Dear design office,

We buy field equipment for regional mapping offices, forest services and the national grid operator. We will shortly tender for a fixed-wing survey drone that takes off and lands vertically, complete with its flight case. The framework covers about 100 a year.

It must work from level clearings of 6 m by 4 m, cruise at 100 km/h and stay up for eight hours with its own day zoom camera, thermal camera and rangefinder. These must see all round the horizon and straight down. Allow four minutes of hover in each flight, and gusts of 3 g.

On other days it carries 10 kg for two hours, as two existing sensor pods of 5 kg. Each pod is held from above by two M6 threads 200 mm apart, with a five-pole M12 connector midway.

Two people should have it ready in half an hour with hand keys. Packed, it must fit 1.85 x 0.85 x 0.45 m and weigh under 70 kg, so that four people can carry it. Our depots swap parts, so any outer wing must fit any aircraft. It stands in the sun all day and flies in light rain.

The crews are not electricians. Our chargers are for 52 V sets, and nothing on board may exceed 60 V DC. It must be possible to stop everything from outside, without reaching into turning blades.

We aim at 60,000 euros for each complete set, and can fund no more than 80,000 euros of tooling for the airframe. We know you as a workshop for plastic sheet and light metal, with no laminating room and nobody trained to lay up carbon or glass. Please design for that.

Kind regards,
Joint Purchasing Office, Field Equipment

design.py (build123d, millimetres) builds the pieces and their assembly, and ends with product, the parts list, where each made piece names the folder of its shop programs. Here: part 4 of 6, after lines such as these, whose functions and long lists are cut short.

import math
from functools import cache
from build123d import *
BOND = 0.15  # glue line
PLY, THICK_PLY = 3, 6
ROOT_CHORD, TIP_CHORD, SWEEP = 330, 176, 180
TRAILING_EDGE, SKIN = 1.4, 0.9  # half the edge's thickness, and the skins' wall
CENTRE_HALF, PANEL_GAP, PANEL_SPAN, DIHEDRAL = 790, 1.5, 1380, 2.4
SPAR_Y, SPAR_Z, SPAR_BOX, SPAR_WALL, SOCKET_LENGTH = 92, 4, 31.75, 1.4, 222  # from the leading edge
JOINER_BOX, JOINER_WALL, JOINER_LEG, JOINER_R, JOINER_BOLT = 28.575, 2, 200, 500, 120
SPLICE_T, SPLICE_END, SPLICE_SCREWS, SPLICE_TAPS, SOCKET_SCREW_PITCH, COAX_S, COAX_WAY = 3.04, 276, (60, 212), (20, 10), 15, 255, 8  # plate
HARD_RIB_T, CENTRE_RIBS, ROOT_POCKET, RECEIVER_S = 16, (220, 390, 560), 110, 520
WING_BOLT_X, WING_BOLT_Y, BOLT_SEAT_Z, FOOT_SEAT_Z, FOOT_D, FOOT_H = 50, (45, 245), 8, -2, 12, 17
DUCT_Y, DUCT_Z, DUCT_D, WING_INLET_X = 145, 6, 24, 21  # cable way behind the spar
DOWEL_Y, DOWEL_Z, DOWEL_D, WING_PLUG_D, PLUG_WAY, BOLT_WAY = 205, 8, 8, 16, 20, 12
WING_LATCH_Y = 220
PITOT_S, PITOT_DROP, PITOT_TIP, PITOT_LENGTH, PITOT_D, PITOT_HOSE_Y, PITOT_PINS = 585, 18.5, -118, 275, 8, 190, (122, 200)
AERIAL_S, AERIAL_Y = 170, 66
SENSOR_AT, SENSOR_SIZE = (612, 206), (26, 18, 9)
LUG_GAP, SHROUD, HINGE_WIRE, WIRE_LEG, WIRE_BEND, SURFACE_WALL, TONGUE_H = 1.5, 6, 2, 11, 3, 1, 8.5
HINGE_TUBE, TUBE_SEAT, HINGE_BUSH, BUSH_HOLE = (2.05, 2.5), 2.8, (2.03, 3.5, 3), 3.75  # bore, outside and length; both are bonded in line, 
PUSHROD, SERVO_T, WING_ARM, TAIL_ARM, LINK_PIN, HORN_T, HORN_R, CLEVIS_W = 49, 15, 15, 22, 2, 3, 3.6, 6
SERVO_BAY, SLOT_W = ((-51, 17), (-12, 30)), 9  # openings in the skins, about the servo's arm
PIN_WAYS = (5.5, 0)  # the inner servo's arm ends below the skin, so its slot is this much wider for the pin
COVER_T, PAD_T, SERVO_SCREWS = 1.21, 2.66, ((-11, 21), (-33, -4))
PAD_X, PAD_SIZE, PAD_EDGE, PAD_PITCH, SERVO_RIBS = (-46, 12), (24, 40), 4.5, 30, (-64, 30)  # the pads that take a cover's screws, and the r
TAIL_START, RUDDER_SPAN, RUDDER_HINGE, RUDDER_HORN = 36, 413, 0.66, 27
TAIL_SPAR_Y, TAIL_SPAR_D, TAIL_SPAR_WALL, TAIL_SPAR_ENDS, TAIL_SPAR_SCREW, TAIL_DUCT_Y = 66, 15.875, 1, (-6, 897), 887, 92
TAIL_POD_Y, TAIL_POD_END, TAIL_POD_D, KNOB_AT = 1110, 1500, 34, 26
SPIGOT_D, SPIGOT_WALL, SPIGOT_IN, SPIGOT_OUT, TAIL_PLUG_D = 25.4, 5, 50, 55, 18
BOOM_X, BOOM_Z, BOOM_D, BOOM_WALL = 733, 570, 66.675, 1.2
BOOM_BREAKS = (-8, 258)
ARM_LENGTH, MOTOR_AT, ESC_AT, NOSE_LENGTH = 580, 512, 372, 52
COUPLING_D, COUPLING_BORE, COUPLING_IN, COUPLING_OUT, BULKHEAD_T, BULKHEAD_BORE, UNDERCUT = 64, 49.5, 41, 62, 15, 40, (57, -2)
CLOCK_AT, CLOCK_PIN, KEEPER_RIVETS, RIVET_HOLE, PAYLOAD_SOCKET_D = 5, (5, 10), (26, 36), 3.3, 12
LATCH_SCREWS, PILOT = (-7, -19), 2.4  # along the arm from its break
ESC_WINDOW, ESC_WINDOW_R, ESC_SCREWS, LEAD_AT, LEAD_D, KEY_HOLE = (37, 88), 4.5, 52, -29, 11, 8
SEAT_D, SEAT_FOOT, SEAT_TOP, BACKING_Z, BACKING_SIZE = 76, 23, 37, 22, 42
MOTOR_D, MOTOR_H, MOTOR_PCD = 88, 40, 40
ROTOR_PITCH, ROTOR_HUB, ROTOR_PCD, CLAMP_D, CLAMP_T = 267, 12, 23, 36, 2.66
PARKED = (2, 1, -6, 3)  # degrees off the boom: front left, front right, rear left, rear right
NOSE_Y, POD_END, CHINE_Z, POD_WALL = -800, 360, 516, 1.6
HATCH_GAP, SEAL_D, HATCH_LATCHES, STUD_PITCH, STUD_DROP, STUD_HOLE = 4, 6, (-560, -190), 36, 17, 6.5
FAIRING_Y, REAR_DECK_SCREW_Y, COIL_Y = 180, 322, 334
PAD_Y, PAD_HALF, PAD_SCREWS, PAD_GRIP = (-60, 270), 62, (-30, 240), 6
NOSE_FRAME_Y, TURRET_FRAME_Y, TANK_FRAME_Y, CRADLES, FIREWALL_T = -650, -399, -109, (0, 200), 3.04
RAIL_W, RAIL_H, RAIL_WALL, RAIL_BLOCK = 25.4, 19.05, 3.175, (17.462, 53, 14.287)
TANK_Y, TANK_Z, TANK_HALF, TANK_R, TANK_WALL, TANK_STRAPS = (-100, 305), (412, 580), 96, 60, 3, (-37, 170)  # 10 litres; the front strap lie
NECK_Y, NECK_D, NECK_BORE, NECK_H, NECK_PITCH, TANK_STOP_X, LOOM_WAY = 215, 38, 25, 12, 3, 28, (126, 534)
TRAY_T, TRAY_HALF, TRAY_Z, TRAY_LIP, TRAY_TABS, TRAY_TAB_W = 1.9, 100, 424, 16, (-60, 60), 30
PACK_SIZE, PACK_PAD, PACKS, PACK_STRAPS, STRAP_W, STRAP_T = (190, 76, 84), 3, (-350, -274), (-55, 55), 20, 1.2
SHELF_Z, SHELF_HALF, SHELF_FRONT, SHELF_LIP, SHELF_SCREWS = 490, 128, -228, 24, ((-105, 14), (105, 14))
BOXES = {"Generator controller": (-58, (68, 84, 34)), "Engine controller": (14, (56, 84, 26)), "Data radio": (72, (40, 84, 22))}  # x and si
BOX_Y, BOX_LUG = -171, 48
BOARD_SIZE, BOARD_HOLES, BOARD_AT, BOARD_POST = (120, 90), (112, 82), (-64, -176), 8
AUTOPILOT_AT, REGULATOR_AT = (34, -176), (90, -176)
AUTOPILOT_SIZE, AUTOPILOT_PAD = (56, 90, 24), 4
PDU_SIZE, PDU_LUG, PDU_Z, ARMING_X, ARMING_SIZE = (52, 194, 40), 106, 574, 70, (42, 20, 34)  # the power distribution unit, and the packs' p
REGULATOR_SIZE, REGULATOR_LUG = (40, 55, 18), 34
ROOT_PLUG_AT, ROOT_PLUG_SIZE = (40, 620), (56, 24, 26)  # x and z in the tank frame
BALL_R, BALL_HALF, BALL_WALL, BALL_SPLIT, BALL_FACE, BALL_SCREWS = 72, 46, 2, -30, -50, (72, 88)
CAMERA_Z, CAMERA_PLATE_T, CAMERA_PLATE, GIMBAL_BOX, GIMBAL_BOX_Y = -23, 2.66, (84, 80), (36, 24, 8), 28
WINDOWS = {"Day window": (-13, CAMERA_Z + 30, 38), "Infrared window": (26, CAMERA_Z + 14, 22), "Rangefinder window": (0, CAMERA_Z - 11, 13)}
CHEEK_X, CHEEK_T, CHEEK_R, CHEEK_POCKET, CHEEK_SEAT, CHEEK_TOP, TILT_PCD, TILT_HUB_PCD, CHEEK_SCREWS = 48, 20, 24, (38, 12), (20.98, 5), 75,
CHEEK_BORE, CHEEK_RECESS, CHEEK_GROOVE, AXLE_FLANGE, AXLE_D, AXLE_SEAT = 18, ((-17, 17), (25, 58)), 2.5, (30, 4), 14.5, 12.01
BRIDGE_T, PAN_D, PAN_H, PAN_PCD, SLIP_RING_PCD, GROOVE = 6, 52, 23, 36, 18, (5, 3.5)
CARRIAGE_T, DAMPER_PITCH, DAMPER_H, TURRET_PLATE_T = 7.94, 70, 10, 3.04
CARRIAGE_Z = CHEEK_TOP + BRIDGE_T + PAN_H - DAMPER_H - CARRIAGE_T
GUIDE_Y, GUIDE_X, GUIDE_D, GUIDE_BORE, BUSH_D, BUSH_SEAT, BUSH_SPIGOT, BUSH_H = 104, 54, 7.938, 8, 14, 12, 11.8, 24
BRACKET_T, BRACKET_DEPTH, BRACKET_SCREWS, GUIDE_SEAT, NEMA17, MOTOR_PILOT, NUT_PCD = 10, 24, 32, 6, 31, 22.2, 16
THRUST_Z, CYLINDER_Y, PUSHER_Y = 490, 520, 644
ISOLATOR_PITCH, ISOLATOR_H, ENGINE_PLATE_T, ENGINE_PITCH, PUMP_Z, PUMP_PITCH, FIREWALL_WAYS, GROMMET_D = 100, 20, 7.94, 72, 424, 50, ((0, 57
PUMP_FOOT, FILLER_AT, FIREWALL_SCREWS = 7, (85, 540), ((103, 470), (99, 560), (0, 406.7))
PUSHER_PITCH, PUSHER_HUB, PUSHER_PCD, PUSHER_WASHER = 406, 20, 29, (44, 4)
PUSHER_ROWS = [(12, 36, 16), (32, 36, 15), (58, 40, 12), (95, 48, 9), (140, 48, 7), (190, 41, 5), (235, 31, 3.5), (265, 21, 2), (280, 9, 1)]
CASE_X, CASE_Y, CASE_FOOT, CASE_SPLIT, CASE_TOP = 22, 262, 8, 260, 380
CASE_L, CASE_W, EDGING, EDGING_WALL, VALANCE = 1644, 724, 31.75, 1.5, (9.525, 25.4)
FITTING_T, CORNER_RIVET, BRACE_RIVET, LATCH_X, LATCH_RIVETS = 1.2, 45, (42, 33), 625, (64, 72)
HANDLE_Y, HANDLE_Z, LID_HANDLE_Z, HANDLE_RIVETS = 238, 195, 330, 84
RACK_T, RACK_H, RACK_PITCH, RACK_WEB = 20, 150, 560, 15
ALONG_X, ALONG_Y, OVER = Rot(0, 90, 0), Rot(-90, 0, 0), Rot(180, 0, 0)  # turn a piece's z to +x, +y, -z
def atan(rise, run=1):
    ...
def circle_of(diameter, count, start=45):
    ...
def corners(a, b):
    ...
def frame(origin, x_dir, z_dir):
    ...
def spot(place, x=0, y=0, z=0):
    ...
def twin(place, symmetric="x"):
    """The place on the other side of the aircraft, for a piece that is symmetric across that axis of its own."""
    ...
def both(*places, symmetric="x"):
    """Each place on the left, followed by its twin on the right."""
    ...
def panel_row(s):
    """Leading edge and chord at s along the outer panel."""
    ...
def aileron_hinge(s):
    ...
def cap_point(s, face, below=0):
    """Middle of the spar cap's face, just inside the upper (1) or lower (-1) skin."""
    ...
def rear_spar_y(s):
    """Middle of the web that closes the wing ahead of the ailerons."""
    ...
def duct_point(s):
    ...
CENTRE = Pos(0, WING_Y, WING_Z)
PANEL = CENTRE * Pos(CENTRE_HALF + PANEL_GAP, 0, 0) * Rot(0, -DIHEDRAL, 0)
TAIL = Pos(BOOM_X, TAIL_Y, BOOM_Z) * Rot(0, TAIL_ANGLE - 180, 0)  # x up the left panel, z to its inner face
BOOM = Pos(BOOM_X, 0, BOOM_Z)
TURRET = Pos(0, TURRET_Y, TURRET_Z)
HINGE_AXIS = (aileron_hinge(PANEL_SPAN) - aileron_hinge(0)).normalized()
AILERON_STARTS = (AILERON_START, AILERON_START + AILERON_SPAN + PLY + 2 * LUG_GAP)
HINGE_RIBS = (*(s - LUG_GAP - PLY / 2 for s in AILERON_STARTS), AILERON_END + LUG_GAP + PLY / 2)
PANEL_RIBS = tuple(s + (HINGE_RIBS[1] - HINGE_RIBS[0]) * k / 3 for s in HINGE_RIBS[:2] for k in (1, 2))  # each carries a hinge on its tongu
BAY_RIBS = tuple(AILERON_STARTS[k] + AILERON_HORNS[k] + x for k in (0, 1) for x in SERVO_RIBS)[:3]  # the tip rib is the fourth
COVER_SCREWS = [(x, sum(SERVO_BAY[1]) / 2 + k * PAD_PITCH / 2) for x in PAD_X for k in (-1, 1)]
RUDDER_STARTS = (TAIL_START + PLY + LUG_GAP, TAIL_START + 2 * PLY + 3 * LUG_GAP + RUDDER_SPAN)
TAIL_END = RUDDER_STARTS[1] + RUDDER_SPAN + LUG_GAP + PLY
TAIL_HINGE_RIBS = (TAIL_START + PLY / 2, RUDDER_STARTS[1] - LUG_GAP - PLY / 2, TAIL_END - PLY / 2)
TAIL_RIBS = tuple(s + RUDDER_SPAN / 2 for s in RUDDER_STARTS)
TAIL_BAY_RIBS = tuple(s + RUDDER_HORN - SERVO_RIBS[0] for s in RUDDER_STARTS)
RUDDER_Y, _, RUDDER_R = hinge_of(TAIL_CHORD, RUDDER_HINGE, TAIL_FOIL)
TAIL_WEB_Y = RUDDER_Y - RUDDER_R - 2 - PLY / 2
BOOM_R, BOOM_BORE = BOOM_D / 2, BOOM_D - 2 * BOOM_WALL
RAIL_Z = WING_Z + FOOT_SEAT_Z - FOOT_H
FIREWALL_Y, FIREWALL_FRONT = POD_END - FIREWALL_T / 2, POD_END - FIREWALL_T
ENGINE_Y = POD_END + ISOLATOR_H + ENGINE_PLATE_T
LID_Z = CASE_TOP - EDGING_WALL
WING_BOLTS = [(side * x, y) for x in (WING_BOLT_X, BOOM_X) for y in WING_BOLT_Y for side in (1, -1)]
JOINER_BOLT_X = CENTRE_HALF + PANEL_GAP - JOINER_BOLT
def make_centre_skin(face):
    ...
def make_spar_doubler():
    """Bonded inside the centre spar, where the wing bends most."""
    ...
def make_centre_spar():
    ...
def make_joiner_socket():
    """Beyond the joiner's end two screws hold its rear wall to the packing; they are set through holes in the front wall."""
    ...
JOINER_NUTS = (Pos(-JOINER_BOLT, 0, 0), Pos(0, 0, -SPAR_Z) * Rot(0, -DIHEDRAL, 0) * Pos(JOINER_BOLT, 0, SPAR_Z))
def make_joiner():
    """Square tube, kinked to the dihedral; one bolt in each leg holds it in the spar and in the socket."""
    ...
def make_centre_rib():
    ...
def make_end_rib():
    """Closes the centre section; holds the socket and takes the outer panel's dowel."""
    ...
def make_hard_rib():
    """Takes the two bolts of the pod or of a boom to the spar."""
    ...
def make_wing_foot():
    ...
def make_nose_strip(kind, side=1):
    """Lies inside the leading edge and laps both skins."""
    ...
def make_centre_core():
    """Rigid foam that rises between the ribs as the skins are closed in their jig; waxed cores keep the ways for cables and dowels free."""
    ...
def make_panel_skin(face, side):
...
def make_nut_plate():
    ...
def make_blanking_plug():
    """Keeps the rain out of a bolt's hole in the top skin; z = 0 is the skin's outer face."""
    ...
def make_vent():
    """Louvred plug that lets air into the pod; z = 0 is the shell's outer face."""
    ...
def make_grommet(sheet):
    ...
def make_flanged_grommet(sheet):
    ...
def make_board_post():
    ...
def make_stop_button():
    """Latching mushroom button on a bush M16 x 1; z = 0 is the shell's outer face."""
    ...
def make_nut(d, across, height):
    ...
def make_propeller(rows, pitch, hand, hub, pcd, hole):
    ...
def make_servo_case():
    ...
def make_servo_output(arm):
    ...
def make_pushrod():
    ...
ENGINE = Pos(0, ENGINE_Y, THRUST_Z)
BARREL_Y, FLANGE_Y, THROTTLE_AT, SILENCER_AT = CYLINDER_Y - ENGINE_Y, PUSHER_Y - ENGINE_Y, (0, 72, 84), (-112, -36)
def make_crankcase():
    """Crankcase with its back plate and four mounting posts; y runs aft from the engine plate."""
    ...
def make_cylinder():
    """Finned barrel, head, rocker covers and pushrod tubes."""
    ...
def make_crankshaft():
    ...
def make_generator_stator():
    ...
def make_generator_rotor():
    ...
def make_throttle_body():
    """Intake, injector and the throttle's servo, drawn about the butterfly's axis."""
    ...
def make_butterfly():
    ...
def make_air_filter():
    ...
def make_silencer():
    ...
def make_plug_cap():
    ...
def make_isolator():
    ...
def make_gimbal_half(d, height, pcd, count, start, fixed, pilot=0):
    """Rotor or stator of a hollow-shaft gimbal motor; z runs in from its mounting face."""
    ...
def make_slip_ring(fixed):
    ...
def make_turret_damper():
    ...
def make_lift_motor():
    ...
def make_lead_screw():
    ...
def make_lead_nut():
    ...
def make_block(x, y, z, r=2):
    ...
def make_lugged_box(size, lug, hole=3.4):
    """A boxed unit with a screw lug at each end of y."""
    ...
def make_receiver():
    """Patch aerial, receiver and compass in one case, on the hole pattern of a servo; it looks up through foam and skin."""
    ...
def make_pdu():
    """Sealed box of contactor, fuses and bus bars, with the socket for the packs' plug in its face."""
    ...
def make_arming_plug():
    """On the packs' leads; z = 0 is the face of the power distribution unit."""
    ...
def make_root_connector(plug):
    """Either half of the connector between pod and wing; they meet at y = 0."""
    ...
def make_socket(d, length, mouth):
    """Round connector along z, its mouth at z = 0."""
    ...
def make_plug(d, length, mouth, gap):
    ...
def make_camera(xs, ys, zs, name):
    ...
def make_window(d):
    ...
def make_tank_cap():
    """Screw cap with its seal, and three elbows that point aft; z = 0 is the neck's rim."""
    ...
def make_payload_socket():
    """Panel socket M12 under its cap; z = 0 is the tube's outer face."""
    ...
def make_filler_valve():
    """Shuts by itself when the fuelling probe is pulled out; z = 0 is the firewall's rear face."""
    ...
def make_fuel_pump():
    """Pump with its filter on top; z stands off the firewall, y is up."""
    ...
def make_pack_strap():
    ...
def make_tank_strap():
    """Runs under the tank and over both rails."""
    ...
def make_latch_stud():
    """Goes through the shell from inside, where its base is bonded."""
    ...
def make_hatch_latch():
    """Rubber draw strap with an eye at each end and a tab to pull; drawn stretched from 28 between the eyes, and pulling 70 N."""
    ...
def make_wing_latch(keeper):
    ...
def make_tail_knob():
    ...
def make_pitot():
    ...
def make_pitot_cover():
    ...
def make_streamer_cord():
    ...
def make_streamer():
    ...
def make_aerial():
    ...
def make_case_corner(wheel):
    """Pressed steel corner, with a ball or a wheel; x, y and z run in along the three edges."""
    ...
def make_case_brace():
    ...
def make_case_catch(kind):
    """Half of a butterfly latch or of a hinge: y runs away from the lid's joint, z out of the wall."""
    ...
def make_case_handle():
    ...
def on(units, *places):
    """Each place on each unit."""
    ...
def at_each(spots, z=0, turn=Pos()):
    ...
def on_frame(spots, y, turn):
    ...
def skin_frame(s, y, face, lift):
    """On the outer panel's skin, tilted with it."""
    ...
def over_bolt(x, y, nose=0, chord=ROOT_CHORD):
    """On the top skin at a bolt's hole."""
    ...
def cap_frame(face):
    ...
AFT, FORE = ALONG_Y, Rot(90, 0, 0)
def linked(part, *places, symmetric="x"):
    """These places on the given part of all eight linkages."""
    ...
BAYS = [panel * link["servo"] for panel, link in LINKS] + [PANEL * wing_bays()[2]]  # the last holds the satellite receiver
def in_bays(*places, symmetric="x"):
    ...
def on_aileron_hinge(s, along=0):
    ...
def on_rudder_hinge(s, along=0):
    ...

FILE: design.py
WING_HINGES, TAIL_HINGES, PAST_RIB = sorted((*HINGE_RIBS, *PANEL_RIBS)), sorted((*TAIL_HINGE_RIBS, *TAIL_RIBS)), PLY / 2 + LUG_GAP + 0.25
WEB = PANEL * web_frame(*(tuple(cap_point(s, 1)) for s in WEB_ENDS))
NOSE_STRIP = PANEL * Rot(0, 0, atan(SWEEP, PANEL_SPAN))
SENSOR = skin_frame(*SENSOR_AT, -1, SKIN + 0.2)
ARMS = both(BOOM * Pos(0, BOOM_BREAKS[0], 0) * Rot(0, 0, 180), BOOM * Pos(0, BOOM_BREAKS[1], 0))  # y runs out along each arm
MOTORS = on(ARMS, Pos(0, MOTOR_AT, SEAT_TOP))
BELLS = [Pos(spot(motor)) * Rot(0, 0, 90 + angle) for motor, angle in zip(MOTORS, PARKED)]
ARM_SIDES = [frame((k * BOOM_R, 0, 0), (0, 0, -k), (k, 0, 0)) for k in (1, -1)]
TAIL_ROOT = Pos(BOOM_X, TAIL_POD_Y, BOOM_Z)
JOINERS = both(CENTRE * Pos(CENTRE_HALF + PANEL_GAP, SPAR_Y, SPAR_Z), symmetric="y")
WING_PLUG = PANEL * Pos(-1.8, DUCT_Y, DUCT_Z) * ALONG_X
PITOTS = [Pos(spot(place)) for place in both(PANEL * Pos(PITOT_S, PITOT_TIP, -PITOT_DROP))]
PUSHER = Pos(0, PUSHER_Y + PUSHER_HUB, THRUST_Z) * FORE
THROTTLE = ENGINE * Pos(THROTTLE_AT)
SHELF, TRAY = Pos(0, 0, SHELF_Z), Pos(0, 0, TRAY_Z)
PDU_FACE, FILLER, TANK_CAP = SHELF_BACK - PDU_SIZE[2], Pos(FILLER_AT[0], POD_END, FILLER_AT[1]) * AFT, Pos(0, NECK_Y, TANK_Z[1] + NECK_H)
CARRIAGE, GUIDE = TURRET * Pos(0, 0, CARRIAGE_Z), TURRET * Pos(0, GUIDE_Y, 0)
TURRET_PLATE = CARRIAGE * Pos(0, 0, CARRIAGE_T + DAMPER_H)
LIFT_DRIVE = GUIDE * Pos(0, 0, BRACKET_LEVELS[1] + BRACKET_T / 2)
BALL_SIDES = [TURRET * frame((0, 0, 0), (0, k, 0), (k, 0, 0)) for k in (1, -1)]  # z out along the tilt axis, y up
TILT_MOTOR_H = CHEEK_X + CHEEK_POCKET[1] - BALL_HALF
LONG_SIDES = [CASE * frame((0, k * CASE_W / 2, 0), (-k, 0, 0), (0, k, 0)) for k in (-1, 1)]  # z out of the case, y up
END_SIDES = [CASE * frame((k * CASE_L / 2, 0, 0), (0, k, 0), (k, 0, 0)) for k in (-1, 1)]


def case_corner(i, j, z, up, level=0):
    """x and y run in along the case's edges from the corner (i, j), z up (1) or down (-1)."""
    return CASE * frame((i * CASE_L / 2, j * CASE_W / 2, z), (-i, 0, 0) if i * j * up > 0 else (0, -j, 0), (0, 0, up)) * Pos(0, 0, level)


def along_wall(z, up):
    """A section along a wall: its y points up (1) or down (-1), its x into the case."""
    return frame((0, z, 0), (0, 0, -1), (up, 0, 0))


CASE_CORNERS = [(i, j) for i in (-1, 1) for j in (-1, 1)]
EDGES = [along_wall(CASE_FOOT, 1), along_wall(CASE_TOP, -1)]
VALANCES = [along_wall(CASE_SPLIT, up) * Pos(VALANCE[0] / 2, 0, 0) for up in (-1, 1)]
CATCHES = [Pos(k * LATCH_X, CASE_SPLIT, 0) for k in (-1, 1)]

AT = {
    "Case panel": [CASE * Pos(0, 0, z) for z in (CASE_FOOT + EDGING_WALL, LID_Z - THICK_PLY)],
    "Long wall": on(LONG_SIDES, Pos(0, 0, -EDGING_WALL)),
    "End wall": on(END_SIDES, Pos(0, 0, -EDGING_WALL)),
    "Long edging": on(LONG_SIDES, *EDGES),
    "Short edging": on(END_SIDES, *EDGES),
    "Base upright": [case_corner(i, j, CASE_SPLIT, -1, EDGING_LENGTHS["Base upright"] / 2 + 0.5) for i, j in CASE_CORNERS],
    "Lid upright": [case_corner(i, j, CASE_SPLIT, 1, EDGING_LENGTHS["Lid upright"] / 2 + 0.5) for i, j in CASE_CORNERS],
    "Long valance": on(LONG_SIDES, *VALANCES),
    "Short valance": on(END_SIDES, *VALANCES),
    "Ball corner": [case_corner(1, j, CASE_FOOT, 1) for j in (-1, 1)] + [case_corner(i, j, CASE_TOP, -1) for i, j in CASE_CORNERS],
    "Corner castor": [case_corner(-1, -1, CASE_FOOT, 1), CASE * frame((-CASE_L / 2, CASE_W / 2, CASE_FOOT), (0, 0, 1), (1, 0, 0))],
    "Corner brace": [case_corner(i, j, CASE_SPLIT, up) for up in (-1, 1) for i, j in CASE_CORNERS],
    "Case latch": on(LONG_SIDES[:1], *(catch * Rot(0, 0, 180) for catch in CATCHES)),
    "Case keeper": on(LONG_SIDES[:1], *CATCHES),
    "Base hinge leaf": on(LONG_SIDES[1:], *(catch * Rot(0, 0, 180) for catch in CATCHES)),
    "Lid hinge leaf": on(LONG_SIDES[1:], *CATCHES),
    "Case handle": on(END_SIDES, *(Pos(k * HANDLE_Y, HANDLE_Z, 0) for k in (-1, 1))) + on(LONG_SIDES, Pos(0, LID_HANDLE_Z, 0)),
    "Case rack": [CASE * frame((k * RACK_PITCH + side * RACK_T / 2, 0, TIERS["base"][0]), (0, 1, 0), (1, 0, 0)) for side in (-1, 1) for k in (-1, 0, 1)],
    "Lid pad": [CASE * Pos(k * RACK_PITCH, 0, TIERS["lid"][1]) * OVER for k in (-1, 0, 1)],
    "Case rivet": [place for tier in TIERS for long in (True, False) for place in on(LONG_SIDES if long else END_SIDES, *at_each(wall_rivets(tier, long), FITTING_T))],

    "Centre rib": both(*(CENTRE * Pos(x, 0, 0) for x in CENTRE_RIBS)),
    "Hard rib": both(*(CENTRE * Pos(x, 0, 0) for x in (WING_BOLT_X, BOOM_X))),
    "End rib": both(CENTRE * Pos(CENTRE_HALF - THICK_PLY / 2, 0, 0)),
    "Wing foot": on([CENTRE], *at_each(WING_BOLTS, FOOT_SEAT_Z - FOOT_H)),
    "Wing bolt": on([CENTRE], *at_each(WING_BOLTS, BOLT_SEAT_Z)),
    "Joiner nut": on(JOINERS, *(place * Pos(0, 0, JOINER_BOX / 2 - 0.1) for place in JOINER_NUTS)),
    "Joiner bolt, locking patch": both(CENTRE * Pos(JOINER_BOLT_X, SPAR_Y, SPAR_Z + SPAR_BOX / 2), PANEL * Pos(JOINER_BOLT, SPAR_Y, SPAR_Z + SPAR_BOX / 2)),
    "Blanking plug": both(*(CENTRE * over_bolt(BOOM_X, y) for y in WING_BOLT_Y), CENTRE * over_bolt(JOINER_BOLT_X, SPAR_Y), PANEL * over_bolt(JOINER_BOLT, SPAR_Y, *panel_row(JOINER_BOLT))) + BOLT_WELLS,
    "Root plug": both(Pos(ROOT_PLUG_AT[0], TANK_FRAME_Y + THICK_PLY / 2, ROOT_PLUG_AT[1])),
    "Wing plug": both(WING_PLUG),
    "Wing latch": both(CENTRE * Pos(CENTRE_HALF, 0, 0) * skin_frame(0, WING_LATCH_Y, 1, 0.1), symmetric="y"),
    "Wing keeper": both(PANEL * skin_frame(0, WING_LATCH_Y, 1, 0.1), symmetric="y"),
    "Root rib": both(PANEL * Pos(THICK_PLY / 2, 0, 0)),
    "Joiner socket": both(PANEL * Pos(SOCKET_LENGTH / 2, SPAR_Y, SPAR_Z), symmetric="z"),
    "Socket packing": both(PANEL * Pos(0, 0, SPAR_Z), symmetric="z"),
    "Socket screw, thread lock": both(*(PANEL * Pos(s, PACKING_FRONT - SPAR_WALL, SPAR_Z + z) * FORE for s, z in SOCKET_SCREWS)),
    "Splice plate": both(*(WEB * Pos(0, k * (PLY + SPLICE_T) / 2, k * BOND / 3) for k in (-1, 1)), symmetric="y"),  # the lower cap rises astern
    "Splice screw, thread lock": both(*(PANEL * Pos(0, 0, SPAR_Z) * splice_screw(s) for s in SPLICE_SCREWS)),
    "Aerial lead sleeve": [WEB * Pos(along_web(COAX_S), SPLICE_FACE + 0.5, duct_point(COAX_S)[2]) * FORE],
    "Wing dowel": both(PANEL * Pos(-12, DOWEL_Y, DOWEL_Z) * ALONG_X),
    "Spar web": both(WEB, symmetric="y"),
    "Spar cap": both(*(PANEL * cap_frame(face) for face in (-1, 1))),
    "Aileron wire": both(PANEL * frame(aileron_hinge(WIRE_S), HINGE_AXIS, HINGE_AXIS.cross(Vector(0, 1, 0))), symmetric="z"),
    "Wire guide": both(on_aileron_hinge(WIRE_S + WIRE_BEND + 0.5)),
    "Aileron tube": both(*(on_aileron_hinge(s, PAST_RIB) for s in WING_HINGES[:-1])),
    "Wing bush": both(*(on_aileron_hinge(s, -HINGE_BUSH[2] / 2) for s in WING_HINGES[1:])),
    "Pitot mount": both(PANEL * Pos(PITOT_S, 0, -PITOT_DROP)),
    "Air data sensor": both(PANEL * SENSOR),

    "Satellite receiver": both(BAYS[4] * Pos(*(sum(pair) / 2 for pair in zip(*SERVO_SCREWS)), -SERVO_T / 2)),
    "Aerial": [PANEL * Pos(spot(skin_frame(AERIAL_S, AERIAL_Y, -1, 0)))],

    "Servo": linked("servo", Pos(), symmetric="z"),
    "Servo output": linked("output", Pos(), symmetric="y"),
    "Servo cover": in_bays(Pos(0, 0, -(SERVO_T + COVER_T) / 2), symmetric="z"),
    "Cover pad": in_bays(*(Pos(x, sum(SERVO_BAY[1]) / 2, (PAD_T - SERVO_T) / 2) * Rot(0, 0, 180 * (x < 0)) for x in PAD_X), symmetric="y"),
    "Cover screw": in_bays(*at_each(COVER_SCREWS, -SERVO_T / 2 - COVER_T, OVER)),
    "Servo screw": in_bays(*at_each(SERVO_SCREWS, -SERVO_T / 2 - COVER_T, OVER)),
    "Horn bush": linked("rod", Pos(-HINGE_BUSH[2] / 2, 0, 0) * ALONG_X),
    "Pushrod": linked("rod", Pos()),
    "Clevis pin": linked("rod", *(Pos(-CLEVIS_W / 2, y, 0) * ALONG_X for y in (0, -PUSHROD))),

    "Tail spar": both(TAIL * Pos(0, TAIL_SPAR_Y, 0), symmetric="y"),
    "Spar plug": both(TAIL * Pos(TAIL_SPAR_SCREW, TAIL_SPAR_Y, 0) * ALONG_X),
    "Tail hinge rib": both(*(TAIL * Pos(s, 0, 0) for s in TAIL_HINGE_RIBS)),
    "Tail bay rib": both(*(TAIL * Pos(s, 0, 0) for s in TAIL_BAY_RIBS)),
    "Tail rib": both(*(TAIL * Pos(s, 0, 0) for s in TAIL_RIBS)),
    "Tail web": both(*(TAIL * Pos(s + RUDDER_SPAN / 2, TAIL_WEB_Y, 0) for s in RUDDER_STARTS)),
    "Tail wire": both(on_rudder_hinge(TAIL_START - 5)),
    "Ruddervator tube": both(*(on_rudder_hinge(s, PAST_RIB) for s in TAIL_HINGES[:-1])),
    "Tail bush": both(*(on_rudder_hinge(s, -HINGE_BUSH[2] / 2) for s in TAIL_HINGES)),
    "Apex screw, locking patch": both(TAIL * Pos(TAIL_SPAR_SCREW, TAIL_SPAR_Y, APEX_SCREW_Z)),
    "Tail knob": both(TAIL_ROOT * Pos(0, KNOB_AT, TAIL_POD_D / 2 - 1)),
    "Tail plug": both(TAIL_ROOT * Pos(0, SPIGOT_OUT, 0) * AFT),

    "Mid tube": both(BOOM * Pos(0, sum(BOOM_BREAKS) / 2, 0)),
    "Payload socket": both(BOOM * Pos(0, sum(BOOM_BREAKS) / 2, -BOOM_R) * OVER),
    "Clocking pin": on(ARMS, Pos(0, CLOCK_AT, CLOCK_PIN[1] + 0.2 - COUPLING_D / 2) * OVER),
    "Boom plug": on(ARMS, Pos(0, COUPLING_OUT, 0) * AFT),
    "Boom latch": on(ARMS, *ARM_SIDES),
    "Latch screw": on(ARMS, *(side * Pos(0, y, 1.5) for y in LATCH_SCREWS for side in ARM_SIDES)),
    "Keeper rivet": on(ARMS, *(side * Pos(0, y, 2) for y in KEEPER_RIVETS for side in ARM_SIDES)),
    "Motor seat": on(ARMS, Pos(0, MOTOR_AT, 0)),
    "Motor screw, thread lock": on(MOTORS, *at_each(MOTOR_HOLES, BACKING_Z - SEAT_TOP, OVER)),
    "Lift bearing": on(MOTORS, Pos(0, 0, 1), Pos(0, 0, 25)),
    "Rotor": on(BELLS, Pos(0, 0, MOTOR_H)),
    "Rotor clamp": on(BELLS, Pos(0, 0, MOTOR_H + ROTOR_HUB)),
    "Rotor screw, thread lock": on(BELLS, *at_each(circle_of(ROTOR_PCD, 4), MOTOR_H + ROTOR_HUB + CLAMP_T)),
    "Lift controller": on(ARMS, Pos(0, ESC_AT, 0)),
    "Controller nut": on(ARMS, *(Pos(0, ESC_AT + k * ESC_SCREWS, BOOM_R - 0.2) for k in (1, -1))),
    "Controller screw, thread lock": on(ARMS, *(Pos(0, ESC_AT + k * ESC_SCREWS, BOOM_R + 2) for k in (1, -1))),
    "Lead sleeve": on(ARMS, Pos(0, MOTOR_AT + LEAD_AT, SEAT_TOP - 8.2)),
    "Arm end": on(ARMS, Pos(0, ARM_LENGTH, 0)),

    "Pad screw": on(PAD_SEATS, Pos(0, 0, PAD_GRIP)),
    "Pad nut": on(PAD_SEATS, Pos(0, 0, -POD_WALL - BOND) * OVER),
    "Rail": both(Pos(WING_BOLT_X, 0, RAIL_Z)),
    "Rail nut": both(*(Pos(WING_BOLT_X, y, RAIL_Z - RAIL_WALL) * OVER for y, _ in RAIL_HOLES[:2])),
    "Rail block": on_frame(RAIL_SCREWS, FIREWALL_FRONT, Pos()),
    "Rail screw, thread lock": on_frame(RAIL_SCREWS, POD_END, AFT),
    "Collar insert": on_frame(COLLAR_HOLES, FIREWALL_FRONT, AFT),
    "Firewall screw, thread lock": on_frame(COLLAR_HOLES + TANK_STOPS, POD_END, AFT),
    "Tank stop": on_frame(TANK_STOPS, FIREWALL_FRONT, FORE),
    "Stop insert": on_frame(TANK_STOPS, FIREWALL_FRONT, AFT),
    "Chine strip": both(Pos(0, 0, CHINE_Z), symmetric="z"),
    "Vent": both(VENT),
    "Deck screw, thread lock": both(Pos(WING_BOLT_X, REAR_DECK_SCREW_Y, RAIL_Z + 4)),
    "Ignition screw": at_each(COIL_SCREWS, COIL_Z + 2),
    "Latch stud": latch_studs(-1) + latch_studs(1),
    "Hatch latch": both(*(latch_frame(y) for y in HATCH_LATCHES)),
    "Box screw, thread lock": on([TRAY], *at_each(BOX_HOLES, 2)),
    "Box nut": on([TRAY], *at_each(BOX_HOLES, -TRAY_T, OVER)),
    "Shelf nut": on([SHELF], *at_each(SHELF_NUTS, -TRAY_T, OVER)),
    "Frame screw": on_frame(SHELF_HOLES, SHELF_BACK - TRAY_T, FORE) + on_frame(PDU_HOLES, SHELF_BACK - 2, FORE),
    "Frame washer": on_frame(SHELF_HOLES + PDU_HOLES, SHELF_BACK + THICK_PLY, AFT),
    "Frame nut": on_frame(SHELF_HOLES + PDU_HOLES, SHELF_BACK + THICK_PLY + 0.8, AFT),
    "Board post": on([SHELF], *at_each(BOARD_SPOTS)),
    "Board screw": on([SHELF], *at_each(BOARD_SPOTS, BOARD_POST + 1.6)),
    "Regulator screw": on([SHELF], *at_each(REGULATOR_HOLES, 2)),
    "Pump screw, thread lock": on_frame(PUMP_HOLES, POD_END, AFT),
    "Firewall grommet": on_frame(FIREWALL_WAYS, FIREWALL_Y, AFT),
    "Engine isolator": on_frame(ISOLATORS, POD_END, AFT),
    "Isolator nut": on_frame(ISOLATORS, POD_END - FIREWALL_T, FORE),
    "Isolator screw, thread lock": on_frame(ISOLATORS, ENGINE_Y, AFT),
    "Engine screw, thread lock": on([ENGINE], *on_frame(corners(ENGINE_PITCH, ENGINE_PITCH), -ENGINE_PLATE_T, FORE)),
    "Pusher screw, locking patch": on([PUSHER * OVER], *at_each(circle_of(PUSHER_PCD, 4), PUSHER_WASHER[1])),

    "Lift bracket": [GUIDE * Pos(0, 0, BRACKET_LEVELS[0]), GUIDE * Pos(0, 0, BRACKET_LEVELS[1]) * Rot(0, 180, 0)],
    "Bracket screw": on_frame(BRACKET_HOLES, TURRET_FRAME_Y + THICK_PLY / 2, AFT),
    "Guide rod": both(GUIDE * Pos(GUIDE_X, 0, sum(BRACKET_LEVELS) / 2)),
    "Guide bush": both(GUIDE * Pos(GUIDE_X, 0, CARRIAGE_Z + CARRIAGE_T)),
    "Lift drive screw": on([LIFT_DRIVE], *at_each(corners(NEMA17, NEMA17), -BRACKET_T, OVER)),
    "Lead nut screw": on([CARRIAGE], *at_each(NUT_HOLES, 0, OVER)),
    "Turret damper": on([CARRIAGE], *at_each(corners(DAMPER_PITCH, DAMPER_PITCH), CARRIAGE_T)),
    "Damper screw": on([TURRET_PLATE], *at_each(corners(DAMPER_PITCH, DAMPER_PITCH), TURRET_PLATE_T)),
    "Pan stator screw": on([TURRET_PLATE], *at_each(circle_of(PAN_PCD, 4), TURRET_PLATE_T)),
    "Slip ring screw": on([TURRET_PLATE], *at_each(circle_of(SLIP_RING_PCD, 3, 0), TURRET_PLATE_T + 2.5)),
    "Pan rotor screw": on([TURRET], *at_each(circle_of(PAN_PCD, 4), CHEEK_TOP, OVER)),
    "Cheek": on(BALL_SIDES, Pos(0, 0, CHEEK_X)),
    "Cheek screw": on([TURRET], *at_each(BRIDGE_HOLES, CHEEK_TOP + BRIDGE_T)),
    "Tilt stator screw": on(BALL_SIDES[:1], *at_each(circle_of(TILT_PCD, 3, -90), CHEEK_X + CHEEK_T)),
    "Tilt hub screw": on(BALL_SIDES[:1], *at_each(circle_of(TILT_HUB_PCD, 3, 90), BALL_HALF - 1.5 * BALL_WALL, OVER)),
    "Axle insert": on(BALL_SIDES[1:], *at_each(AXLE_HOLES, BALL_HALF)),
    "Axle screw": on(BALL_SIDES[1:], *at_each(AXLE_HOLES, BALL_HALF + AXLE_FLANGE[1])),
    "Camera screw": on([TURRET * Pos(0, 0, CAMERA_Z)], *camera_screws()),
    "Face screw": on([TURRET], *on_frame(corners(*BALL_SCREWS), BALL_SPLIT - 3, FORE)),
}


def window_place(name):
    x, z, _ = WINDOWS[name]
    return TURRET * Pos(x, BALL_FACE + 1.7, z) * FORE


def rear_spar_places(k):
    return both(PANEL * web_frame(*((s, rear_spar_y(s)) for s in REAR_SPAR_ENDS[k])), symmetric="y")


def each(places, piece):
    return [place * piece for place in places]


if __name__ == "__main__":
    assembly = Compound(children=[
        *each(AT["Case panel"], make_case_panel()),  # Case panel
        *each(AT["Long wall"], make_case_wall("base", True)),  # Base long wall
        *each(AT["End wall"], make_case_wall("base", False)),  # Base end wall
        *each(AT["Long wall"], make_case_wall("lid", True)),  # Lid long wall
        *each(AT["End wall"], make_case_wall("lid", False)),  # Lid end wall
        *each(AT["Long edging"], make_edging(EDGING_LENGTHS["Long edging"])),  # Long edging
        *each(AT["Short edging"], make_edging(EDGING_LENGTHS["Short edging"])),  # Short edging
        *each(AT["Base upright"], make_edging(EDGING_LENGTHS["Base upright"])),  # Base upright
        *each(AT["Lid upright"], make_edging(EDGING_LENGTHS["Lid upright"])),  # Lid upright
        *each(AT["Long valance"], make_valance(EDGING_LENGTHS["Long edging"])),  # Long valance
        *each(AT["Short valance"], make_valance(EDGING_LENGTHS["Short edging"])),  # Short valance
        *each(AT["Ball corner"], make_case_corner(wheel=False)),  # Ball corner
        *each(AT["Corner castor"], make_case_corner(wheel=True)),  # Corner castor
        *each(AT["Corner brace"], make_case_brace()),  # Corner brace
        *each(AT["Case latch"], make_case_catch("latch")),  # Case latch
        *each(AT["Case keeper"], make_case_catch("keeper")),  # Case keeper
        *each(AT["Base hinge leaf"], make_case_catch("hinge")),  # Base hinge leaf
        *each(AT["Lid hinge leaf"], make_case_catch("hinge")),  # Lid hinge leaf
        *each(AT["Case handle"], make_case_handle()),  # Case handle
        *each(AT["Case rivet"], make_rivet()),  # Case rivet
        *each(AT["Case rack"], make_case_rack()),  # Case rack
        *each(AT["Lid pad"], make_lid_pad()),  # Lid pad

        Pos() * make_belly(),  # Belly-1
        Pos() * make_pod_top(),  # Pod top-1
        *each(AT["Chine strip"], make_chine_strip(0)),  # Nose chine strip
        *each(AT["Chine strip"], make_chine_strip(1)),  # Turret chine strip
        *each(AT["Chine strip"], make_chine_strip(2)),  # Battery chine strip
        *each(AT["Chine strip"], make_chine_strip(3)),  # Tank chine strip
        *each(AT["Vent"], make_vent()),  # Vent
        STOP_BUTTON * make_stop_button(),  # Stop button-1
        STOP_BUTTON * Pos(0, 0, -POD_WALL - 0.4) * OVER * make_nut(16, 19, 4),  # Stop button nut-1
        HATCH * make_hatch(),  # Hatch-1
        Pos() * make_hatch_seal(),  # Hatch seal-1
        Pos() * make_hatch_end_seal(),  # Hatch end seal-1
        *each(AT["Latch stud"], make_latch_stud()),  # Latch stud
        *each(AT["Hatch latch"], make_hatch_latch()),  # Hatch latch
        Pos() * make_wing_saddle(1),  # Left wing saddle-1
        Pos() * make_wing_saddle(-1),  # Right wing saddle-1
        Pos() * make_rear_deck(),  # Rear deck-1
        *each(AT["Deck screw, thread lock"], make_cap_screw(4, 20)),  # Deck screw, thread lock
        Pos() * make_belly_pad(),  # Belly pad-1
        *each(AT["Pad screw"], make_button_screw(4, 16)),  # Pad screw
        *each(AT["Pad nut"], make_nut_plate()),  # Pad nut
        Pos(0, NOSE_FRAME_Y, 0) * make_nose_frame(),  # Nose frame-1
        Pos(0, TURRET_FRAME_Y, 0) * make_turret_frame(),  # Turret frame-1
        Pos(0, TANK_FRAME_Y, 0) * make_tank_frame(),  # Tank frame-1
        Pos(0, CRADLES[0], 0) * make_cradle(CRADLES[0]),  # Front cradle-1
        Pos(0, CRADLES[1], 0) * make_cradle(CRADLES[1]),  # Rear cradle-1
        Pos(0, FIREWALL_Y, 0) * make_firewall(),  # Firewall-1
        *each(AT["Firewall grommet"], make_grommet(FIREWALL_T)),  # Firewall grommet
        Pos(LOOM_WAY[0], TANK_FRAME_Y, LOOM_WAY[1]) * AFT * make_flanged_grommet(THICK_PLY),  # Frame grommet-1
        Pos() * make_firewall_collar(),  # Firewall collar-1
        *each(AT["Collar insert"], make_insert(4, 8)),  # Collar insert
        *each(AT["Firewall screw, thread lock"], make_button_screw(4, 10)),  # Firewall screw, thread lock
        *each(AT["Rail"], make_rail()),  # Rail
        *each(AT["Rail nut"], make_clinch_nut(6)),  # Rail nut
        *each(AT["Rail block"], make_rail_block()),  # Rail block
        *each(AT["Rail screw, thread lock"], make_cap_screw(5, 16)),  # Rail screw, thread lock
        *each(AT["Root plug"], make_root_connector(plug=False)),  # Root socket
        *each(AT["Root plug"], make_root_connector(plug=True)),  # Root plug
        Pos() * make_tank(),  # Fuel tank-1
        TANK_CAP * make_tank_cap(),  # Tank cap-1
        Pos(0, TANK_Y[0], sum(TANK_Z) / 2) * FORE * make_tank_pad(),  # Tank pad-1
        *each(AT["Tank stop"], make_tank_stop()),  # Tank stop
        *each(AT["Stop insert"], make_insert(4, 8)),  # Stop insert
        *each([Pos(0, y, 0) for y in TANK_STRAPS], make_tank_strap()),  # Tank strap
        Pos(0, POD_END - FIREWALL_T, PUMP_Z) * FORE * make_fuel_pump(),  # Fuel pump-1
        *each(AT["Pump screw, thread lock"], make_button_screw(4, 8)),  # Pump screw, thread lock
        FILLER * make_filler_valve(),  # Filler valve-1
        FILLER * Pos(0, 0, -FIREWALL_T) * OVER * make_nut(10, 16, 5),  # Filler nut-1

        TRAY * make_battery_tray(),  # Battery tray-1
        TRAY * make_battery_pad(),  # Battery pad-1
        *each([TRAY * Pos(0, y, PACK_PAD) for y in PACKS], make_block(*PACK_SIZE, 4)),  # Lift battery
        *each([TRAY * Pos(x, 0, 0) for x in PACK_STRAPS], make_pack_strap()),  # Battery strap
        TRAY * Pos(BOXES["Generator controller"][0], BOX_Y, 0) * make_lugged_box(BOXES["Generator controller"][1], BOX_LUG),  # Generator controller-1
        TRAY * Pos(BOXES["Engine controller"][0], BOX_Y, 0) * make_lugged_box(BOXES["Engine controller"][1], BOX_LUG),  # Engine controller-1
        TRAY * Pos(BOXES["Data radio"][0], BOX_Y, 0) * make_lugged_box(BOXES["Data radio"][1], BOX_LUG),  # Data radio-1
        *each(AT["Box screw, thread lock"], make_button_screw(3, 6)),  # Box screw, thread lock
        *each(AT["Box nut"], make_clinch_nut(3)),  # Box nut
        SHELF * make_shelf(),  # Avionics shelf-1
        *each(AT["Shelf nut"], make_clinch_nut(3)),  # Shelf nut
        SHELF * Pos(*REGULATOR_AT, 0) * make_lugged_box(REGULATOR_SIZE, REGULATOR_LUG),  # Servo regulator-1
        *each(AT["Regulator screw"], make_button_screw(3, 6)),  # Regulator screw
        *each(AT["Frame screw"], make_button_screw(4, 16)),  # Frame screw
        *each(AT["Frame washer"], make_ring(4.3, 9, 0.8)),  # Frame washer
        *each(AT["Frame nut"], make_lock_nut(4)),  # Frame nut
        *each(AT["Board post"], make_board_post()),  # Board post
        SHELF * Pos(*BOARD_AT, BOARD_POST) * make_power_board(),  # Power board-1
        *each(AT["Board screw"], make_button_screw(3, 6)),  # Board screw
        SHELF * Pos(*AUTOPILOT_AT, 0) * make_autopilot_pad(),  # Autopilot pad-1
        SHELF * Pos(*AUTOPILOT_AT, AUTOPILOT_PAD) * make_block(*AUTOPILOT_SIZE, 4),  # Autopilot-1
        Pos(0, SHELF_BACK, PDU_Z) * FORE * Rot(0, 0, 90) * make_pdu(),  # Power distribution unit-1
        Pos(ARMING_X, PDU_FACE, PDU_Z) * FORE * make_arming_plug(),  # Arming plug-1

        *each(AT["Engine isolator"], make_isolator()),  # Engine isolator
        *each(AT["Isolator nut"], make_lock_nut(6)),  # Isolator nut
        *each(AT["Isolator screw, thread lock"], make_cap_screw(6, 16)),  # Isolator screw, thread lock
        ENGINE * FORE * make_engine_plate(),  # Engine plate-1
        *each(AT["Engine screw, thread lock"], make_cap_screw(5, 16)),  # Engine screw, thread lock
        ENGINE * make_crankcase(),  # Crankcase-1
        ENGINE * Pos(0, BARREL_Y, 0) * make_cylinder(),  # Engine cylinder-1
        ENGINE * make_crankshaft(),  # Crankshaft-1
        ENGINE * make_generator_stator(),  # Generator stator-1
        ENGINE * make_generator_rotor(),  # Generator rotor-1
        THROTTLE * make_throttle_body(),  # Throttle body-1
        THROTTLE * make_butterfly(),  # Throttle butterfly-1
        THROTTLE * make_air_filter(),  # Air filter-1
        ENGINE * make_silencer(),  # Silencer-1
        ENGINE * Pos(-26, BARREL_Y + 24, 113) * Rot(0, -90, 0) * make_plug_cap(),  # Spark plug cap-1
        Pos(0, COIL_Y, COIL_Z) * Rot(0, 0, 90) * make_lugged_box((40, 50, 13), COIL_SCREWS[1][0]),  # Ignition unit-1
        *each(AT["Ignition screw"], make_tapping_screw(9.5)),  # Ignition screw
        PUSHER * make_propeller(PUSHER_ROWS, PUSHER_PITCH, 1, PUSHER_HUB, PUSHER_PCD, 5.2),  # Pusher propeller-1
        PUSHER * OVER * make_pusher_washer(),  # Pusher washer-1
        *each(AT["Pusher screw, locking patch"], make_cap_screw(5, 35)),  # Pusher screw, locking patch

        *each(AT["Lift bracket"], make_lift_bracket()),  # Lift bracket
        *each(AT["Bracket screw"], make_button_screw(4, 16)),  # Bracket screw
        *each(AT["Guide rod"], make_guide_rod()),  # Guide rod
        LIFT_DRIVE * make_lift_motor(),  # Turret lift motor-1
        LIFT_DRIVE * make_lead_screw(),  # Lead screw-1
        GUIDE * Pos(0, 0, CARRIAGE_Z + CARRIAGE_T) * make_lead_nut(),  # Lead nut-1
        *each(AT["Lift drive screw"], make_button_screw(3, 14)),  # Lift drive screw
        *each(AT["Lead nut screw"], make_button_screw(3, 12)),  # Lead nut screw
        CARRIAGE * make_carriage(),  # Turret carriage-1
        *each(AT["Guide bush"], make_guide_bush()),  # Guide bush
        *each(AT["Turret damper"], make_turret_damper()),  # Turret damper
        *each(AT["Damper screw"], make_button_screw(4, 8)),  # Damper screw
        TURRET_PLATE * make_turret_plate(),  # Turret plate-1
        TURRET_PLATE * OVER * make_gimbal_half(PAN_D, PAN_H / 2, PAN_PCD, 4, 45, fixed=True),  # Pan stator-1
        TURRET_PLATE * Pos(0, 0, -PAN_H) * make_gimbal_half(PAN_D, PAN_H / 2, PAN_PCD, 4, 45, fixed=False),  # Pan rotor-1
        *each(AT["Pan stator screw"], make_button_screw(3, 8)),  # Pan stator screw
        *each(AT["Pan rotor screw"], make_countersunk_screw(10)),  # Pan rotor screw
        TURRET_PLATE * Pos(0, 0, TURRET_PLATE_T) * make_slip_ring(fixed=True),  # Slip ring stator-1
        TURRET_PLATE * Pos(0, 0, TURRET_PLATE_T) * make_slip_ring(fixed=False),  # Slip ring rotor-1
        *each(AT["Slip ring screw"], make_cap_screw(2, 5)),  # Slip ring screw
        TURRET * Pos(0, 0, CHEEK_TOP) * make_bridge(),  # Yoke bridge-1
        *each(AT["Cheek"], make_cheek()),  # Yoke cheek
        *each(AT["Cheek screw"], make_button_screw(4, 12)),  # Cheek screw
        BALL_SIDES[0] * Pos(0, 0, BALL_HALF + TILT_MOTOR_H) * OVER * make_gimbal_half(35, TILT_MOTOR_H / 2, TILT_PCD, 3, 90, fixed=True, pilot=20.9),  # Tilt stator-1
        BALL_SIDES[0] * Pos(0, 0, BALL_HALF) * make_gimbal_half(35, TILT_MOTOR_H / 2, TILT_HUB_PCD, 3, 90, fixed=False),  # Tilt rotor-1
        *each(AT["Tilt stator screw"], make_button_screw(3, 12)),  # Tilt stator screw
        *each(AT["Tilt hub screw"], make_button_screw(3, 8)),  # Tilt hub screw
        BALL_SIDES[1] * Pos(0, 0, BALL_HALF) * make_tilt_axle(),  # Tilt axle-1
        *each(AT["Axle insert"], make_insert(3, 4)),  # Axle insert
        *each(AT["Axle screw"], make_button_screw(3, 8)),  # Axle screw
        BALL_SIDES[1] * Pos(0, 0, BALL_HALF + AXLE_SHOULDER) * make_ring(12, 14.9, 5),  # Tilt bearing inner ring-1
        BALL_SIDES[1] * Pos(0, 0, BALL_HALF + AXLE_SHOULDER) * make_ring(15.1, 21, 5),  # Tilt bearing outer ring-1
        TURRET * make_ball_housing(),  # Ball housing-1
        TURRET * make_ball_face(),  # Ball face-1
        *each(AT["Face screw"], make_tapping_screw(9.5)),  # Face screw
        TURRET * Pos(0, 0, CAMERA_Z) * make_camera_plate(),  # Camera plate-1
        TURRET * make_camera((-38, 12), (-45, 45), (CAMERA_Z, CAMERA_Z + 60), "Day camera"),  # Day camera-1
        TURRET * make_camera((13.5, 38.5), (-45, 15), (CAMERA_Z, CAMERA_Z + 27), "Infrared camera"),  # Infrared camera-1
        TURRET * make_camera((-12, 12), (-42, 12), (CAMERA_Z - 20, CAMERA_Z - CAMERA_PLATE_T), "Rangefinder"),  # Rangefinder-1
        TURRET * Pos(0, GIMBAL_BOX_Y, CAMERA_Z - CAMERA_PLATE_T) * OVER * make_block(*GIMBAL_BOX),  # Gimbal controller-1
        *each(AT["Camera screw"], make_countersunk_screw(6)),  # Camera screw
        window_place("Day window") * make_window(WINDOWS["Day window"][2]),  # Day window-1
        window_place("Infrared window") * make_window(WINDOWS["Infrared window"][2]),  # Infrared window-1
        window_place("Rangefinder window") * make_window(WINDOWS["Rangefinder window"][2]),  # Rangefinder window-1

        CENTRE * make_centre_skin(1),  # Centre top skin-1
        CENTRE * make_centre_skin(-1),  # Centre bottom skin-1
        CENTRE * make_nose_strip("centre"),  # Centre nose strip-1
        CENTRE * make_centre_core(),  # Centre core-1
        Pos() * make_wing_fairing(),  # Wing fairing-1
        CENTRE * Pos(0, SPAR_Y, SPAR_Z) * make_centre_spar(),  # Centre spar-1
        CENTRE * Pos(0, SPAR_Y, SPAR_Z) * make_spar_doubler(),  # Spar doubler-1
        *each(AT["Centre rib"], make_centre_rib()),  # Centre rib
        *each(AT["Hard rib"], make_hard_rib()),  # Hard rib
        *each(AT["End rib"], make_end_rib()),  # End rib
        *each(AT["Wing foot"], make_wing_foot()),  # Wing foot
        *each(AT["Wing bolt"], make_cap_screw(6, 35)),  # Wing bolt
        *each(JOINERS, make_joiner()),  # Joiner
        *each(AT["Joiner nut"], make_rivet_nut(5, 12)),  # Joiner nut
        *each(AT["Joiner bolt, locking patch"], make_button_screw(5, 12)),  # Joiner bolt, locking patch
        *each(AT["Blanking plug"], make_blanking_plug()),  # Blanking plug
        *each(AT["Wing plug"], make_socket(WING_PLUG_D, 20, 11)),  # Wing socket
        *each(AT["Wing plug"], make_plug(WING_PLUG_D, 18, 11, 1.8)),  # Wing plug
        *each(AT["Wing latch"], make_wing_latch(keeper=False)),  # Wing latch
        *each(AT["Wing keeper"], make_wing_latch(keeper=True)),  # Wing keeper

        PANEL * make_panel_skin(1, 1),  # Left top skin-1
        PANEL * make_panel_skin(-1, 1),  # Left bottom skin-1
        twin(PANEL) * make_panel_skin(1, -1),  # Right top skin-1
        twin(PANEL) * make_panel_skin(-1, -1),  # Right bottom skin-1
        NOSE_STRIP * make_nose_strip("panel", 1),  # Left nose strip-1
        twin(NOSE_STRIP) * make_nose_strip("panel", -1),  # Right nose strip-1
        PANEL * make_panel_core(1),  # Left wing core-1
        twin(PANEL) * make_panel_core(-1),  # Right wing core-1
        *each(AT["Root rib"], make_root_rib()),  # Root rib
        *each(AT["Wing dowel"], make_pin(DOWEL_D, 24)),  # Wing dowel
        *each(AT["Joiner socket"], make_joiner_socket()),  # Joiner socket
        *each(AT["Socket packing"], make_socket_packing()),  # Socket packing
        *each(AT["Socket screw, thread lock"], make_button_screw(4, 10)),  # Socket screw, thread lock
        *each(AT["Splice plate"], make_splice_plate()),  # Splice plate
        *each(AT["Splice screw, thread lock"], make_button_screw(4, 16)),  # Splice screw, thread lock
        *each(AT["Aerial lead sleeve"], make_ring(6, COAX_WAY - 0.25, 10)),  # Aerial lead sleeve
        *each(AT["Spar web"], make_spar_web()),  # Spar web
        *each(AT["Spar cap"], make_spar_cap()),  # Spar cap
        *each(both(PANEL * Pos(HINGE_RIBS[0], 0, 0)), make_panel_rib(HINGE_RIBS[0])),  # Inner hinge rib
        *each(both(PANEL * Pos(HINGE_RIBS[1], 0, 0)), make_panel_rib(HINGE_RIBS[1])),  # Middle hinge rib
        *each(both(PANEL * Pos(HINGE_RIBS[2], 0, 0)), make_panel_rib(HINGE_RIBS[2])),  # Tip rib
        *each(both(PANEL * Pos(PANEL_RIBS[0], 0, 0)), make_panel_rib(PANEL_RIBS[0])),  # Panel rib A
        *each(both(PANEL * Pos(PANEL_RIBS[1], 0, 0)), make_panel_rib(PANEL_RIBS[1])),  # Panel rib B
        *each(both(PANEL * Pos(PANEL_RIBS[2], 0, 0)), make_panel_rib(PANEL_RIBS[2])),  # Panel rib C
        *each(both(PANEL * Pos(PANEL_RIBS[3], 0, 0)), make_panel_rib(PANEL_RIBS[3])),  # Panel rib D
        *each(both(PANEL * Pos(BAY_RIBS[0], 0, 0)), make_panel_rib(BAY_RIBS[0])),  # Bay rib A
        *each(both(PANEL * Pos(BAY_RIBS[1], 0, 0)), make_panel_rib(BAY_RIBS[1])),  # Bay rib B
        *each(both(PANEL * Pos(BAY_RIBS[2], 0, 0)), make_panel_rib(BAY_RIBS[2])),  # Bay rib C
        *each(rear_spar_places(0), make_rear_spar(0)),  # Inner rear spar
        *each(rear_spar_places(1), make_rear_spar(1)),  # Outer rear spar
        PANEL * Pos(aileron_hinge(AILERON_STARTS[0])) * make_aileron(0, 1),  # Left inner aileron-1
        PANEL * Pos(aileron_hinge(AILERON_STARTS[1])) * make_aileron(1, 1),  # Left outer aileron-1
        twin(PANEL * Pos(aileron_hinge(AILERON_STARTS[0]))) * make_aileron(0, -1),  # Right inner aileron-1
        twin(PANEL * Pos(aileron_hinge(AILERON_STARTS[1]))) * make_aileron(1, -1),  # Right outer aileron-1
        *each(AT["Aileron wire"], make_aileron_wire()),  # Aileron hinge wire
        *each(AT["Wire guide"], make_ring(*HINGE_TUBE, WIRE_GUIDE)),  # Wire guide
        *each(AT["Aileron tube"], make_ring(*HINGE_TUBE, AILERON_TUBE)),  # Aileron tube
        *each(AT["Wing bush"], make_ring(*HINGE_BUSH)),  # Wing bush
        *each(linked("hinge", Pos(PIN_WAYS[0] / 2, 0, 0))[0:2], make_blister(0)),  # Inner blister
        *each(linked("hinge", Pos())[2:4], make_blister(1)),  # Outer blister
        PANEL * Pos(PANEL_SPAN + BOND, 0, 0) * make_winglet(1),  # Left winglet-1
        twin(PANEL * Pos(PANEL_SPAN + BOND, 0, 0)) * make_winglet(-1),  # Right winglet-1
        *each(AT["Pitot mount"], make_pitot_mount()),  # Pitot mount
        *each(PITOTS, make_pitot()),  # Pitot tube
        *each(AT["Air data sensor"], make_block(*SENSOR_SIZE)),  # Air data sensor
        *each(AT["Satellite receiver"], make_receiver()),  # Satellite receiver
        *each(PITOTS, make_pitot_cover()),  # Pitot cover
        *each(on(PITOTS, Pos(0, -2, 0)), make_streamer_cord()),  # Streamer cord
        *each(on(PITOTS, Pos(0, -2, -79) * Rot(0, 5, 0)), make_streamer()),  # Streamer
        *each(AT["Aerial"], make_aerial()),  # Aerial

        *each(AT["Servo"], make_servo_case()),  # Servo
        *each(AT["Servo output"][:4], make_servo_output(WING_ARM)),  # Aileron servo arm
        *each(AT["Servo output"][4:], make_servo_output(TAIL_ARM)),  # Tail servo arm
        *each(AT["Servo cover"][:4] + AT["Servo cover"][8:], make_servo_cover()),  # Wing servo cover
        *each(AT["Servo cover"][4:8], make_servo_cover(slotted=True)),  # Tail servo cover
        *each(AT["Cover pad"], make_cover_pad()),  # Cover pad
        *each(AT["Cover screw"], make_button_screw(2.5, 5)),  # Cover screw
        *each(AT["Servo screw"], make_button_screw(2.5, 5)),  # Servo screw
        *each(AT["Pushrod"], make_pushrod()),  # Pushrod
        *each(AT["Clevis pin"], make_pin(LINK_PIN, CLEVIS_W)),  # Clevis pin
        *each(AT["Horn bush"], make_ring(*HINGE_BUSH)),  # Horn bush

        *each([TAIL, twin(TAIL) * Pos(-TAIL_START - TAIL_END, 0, 0)], make_tail_skin(-1)),  # Tail outer skin
        TAIL * make_tail_skin(1, 1),  # Left tail inner skin-1
        twin(TAIL) * make_tail_skin(1, -1),  # Right tail inner skin-1
        *each([TAIL, twin(TAIL) * Pos(-TAIL_START - TAIL_END, 0, 0)], make_nose_strip("tail")),  # Tail nose strip
        TAIL * make_tail_core(1),  # Left tail core-1
        twin(TAIL) * make_tail_core(-1),  # Right tail core-1
        *each(AT["Tail spar"], make_tail_spar()),  # Tail spar
        *each(AT["Spar plug"], make_spar_plug()),  # Spar plug
        *each(AT["Tail hinge rib"], make_tail_rib("hinge")),  # Tail hinge rib
        *each(AT["Tail rib"], make_tail_rib("tongue")),  # Tail rib
        *each(AT["Tail bay rib"], make_tail_rib("bay")),  # Tail bay rib
        *each(AT["Tail web"], make_tail_web()),  # Tail web
        *each([TAIL * Pos(s, RUDDER_Y, 0) for s in RUDDER_STARTS], make_ruddervator(1)),  # Left ruddervator
        *each([twin(TAIL * Pos(s, RUDDER_Y, 0)) for s in RUDDER_STARTS], make_ruddervator(-1)),  # Right ruddervator
        *each(AT["Tail wire"], make_tail_wire()),  # Tail hinge wire
        *each(AT["Ruddervator tube"], make_ring(*HINGE_TUBE, RUDDER_TUBE)),  # Ruddervator tube
        *each(AT["Tail bush"], make_ring(*HINGE_BUSH)),  # Tail bush
        APEX * make_tail_apex(),  # Tail apex-1
        *each(AT["Apex screw, locking patch"], make_button_screw(4, 12)),  # Apex screw, locking patch
        TAIL_ROOT * make_tail_pod(1),  # Left tail pod-1
        twin(TAIL_ROOT) * make_tail_pod(-1),  # Right tail pod-1
        *each(AT["Tail knob"], make_tail_knob()),  # Tail knob
        *each(AT["Tail plug"], make_socket(SPIGOT_D - 2 * SPIGOT_WALL - 0.3, 18, 11)),  # Tail socket
        *each(AT["Tail plug"], make_plug(TAIL_PLUG_D, 16, 11, 0.3)),  # Tail plug

        *each(AT["Mid tube"], make_mid_tube()),  # Mid tube
        *each(AT["Mid tube"], make_boom_saddle()),  # Boom saddle
        *each(ARMS, make_coupling()),  # Boom coupling
        *each(AT["Clocking pin"], make_pin(*CLOCK_PIN)),  # Clocking pin
        *each(AT["Payload socket"], make_payload_socket()),  # Payload socket
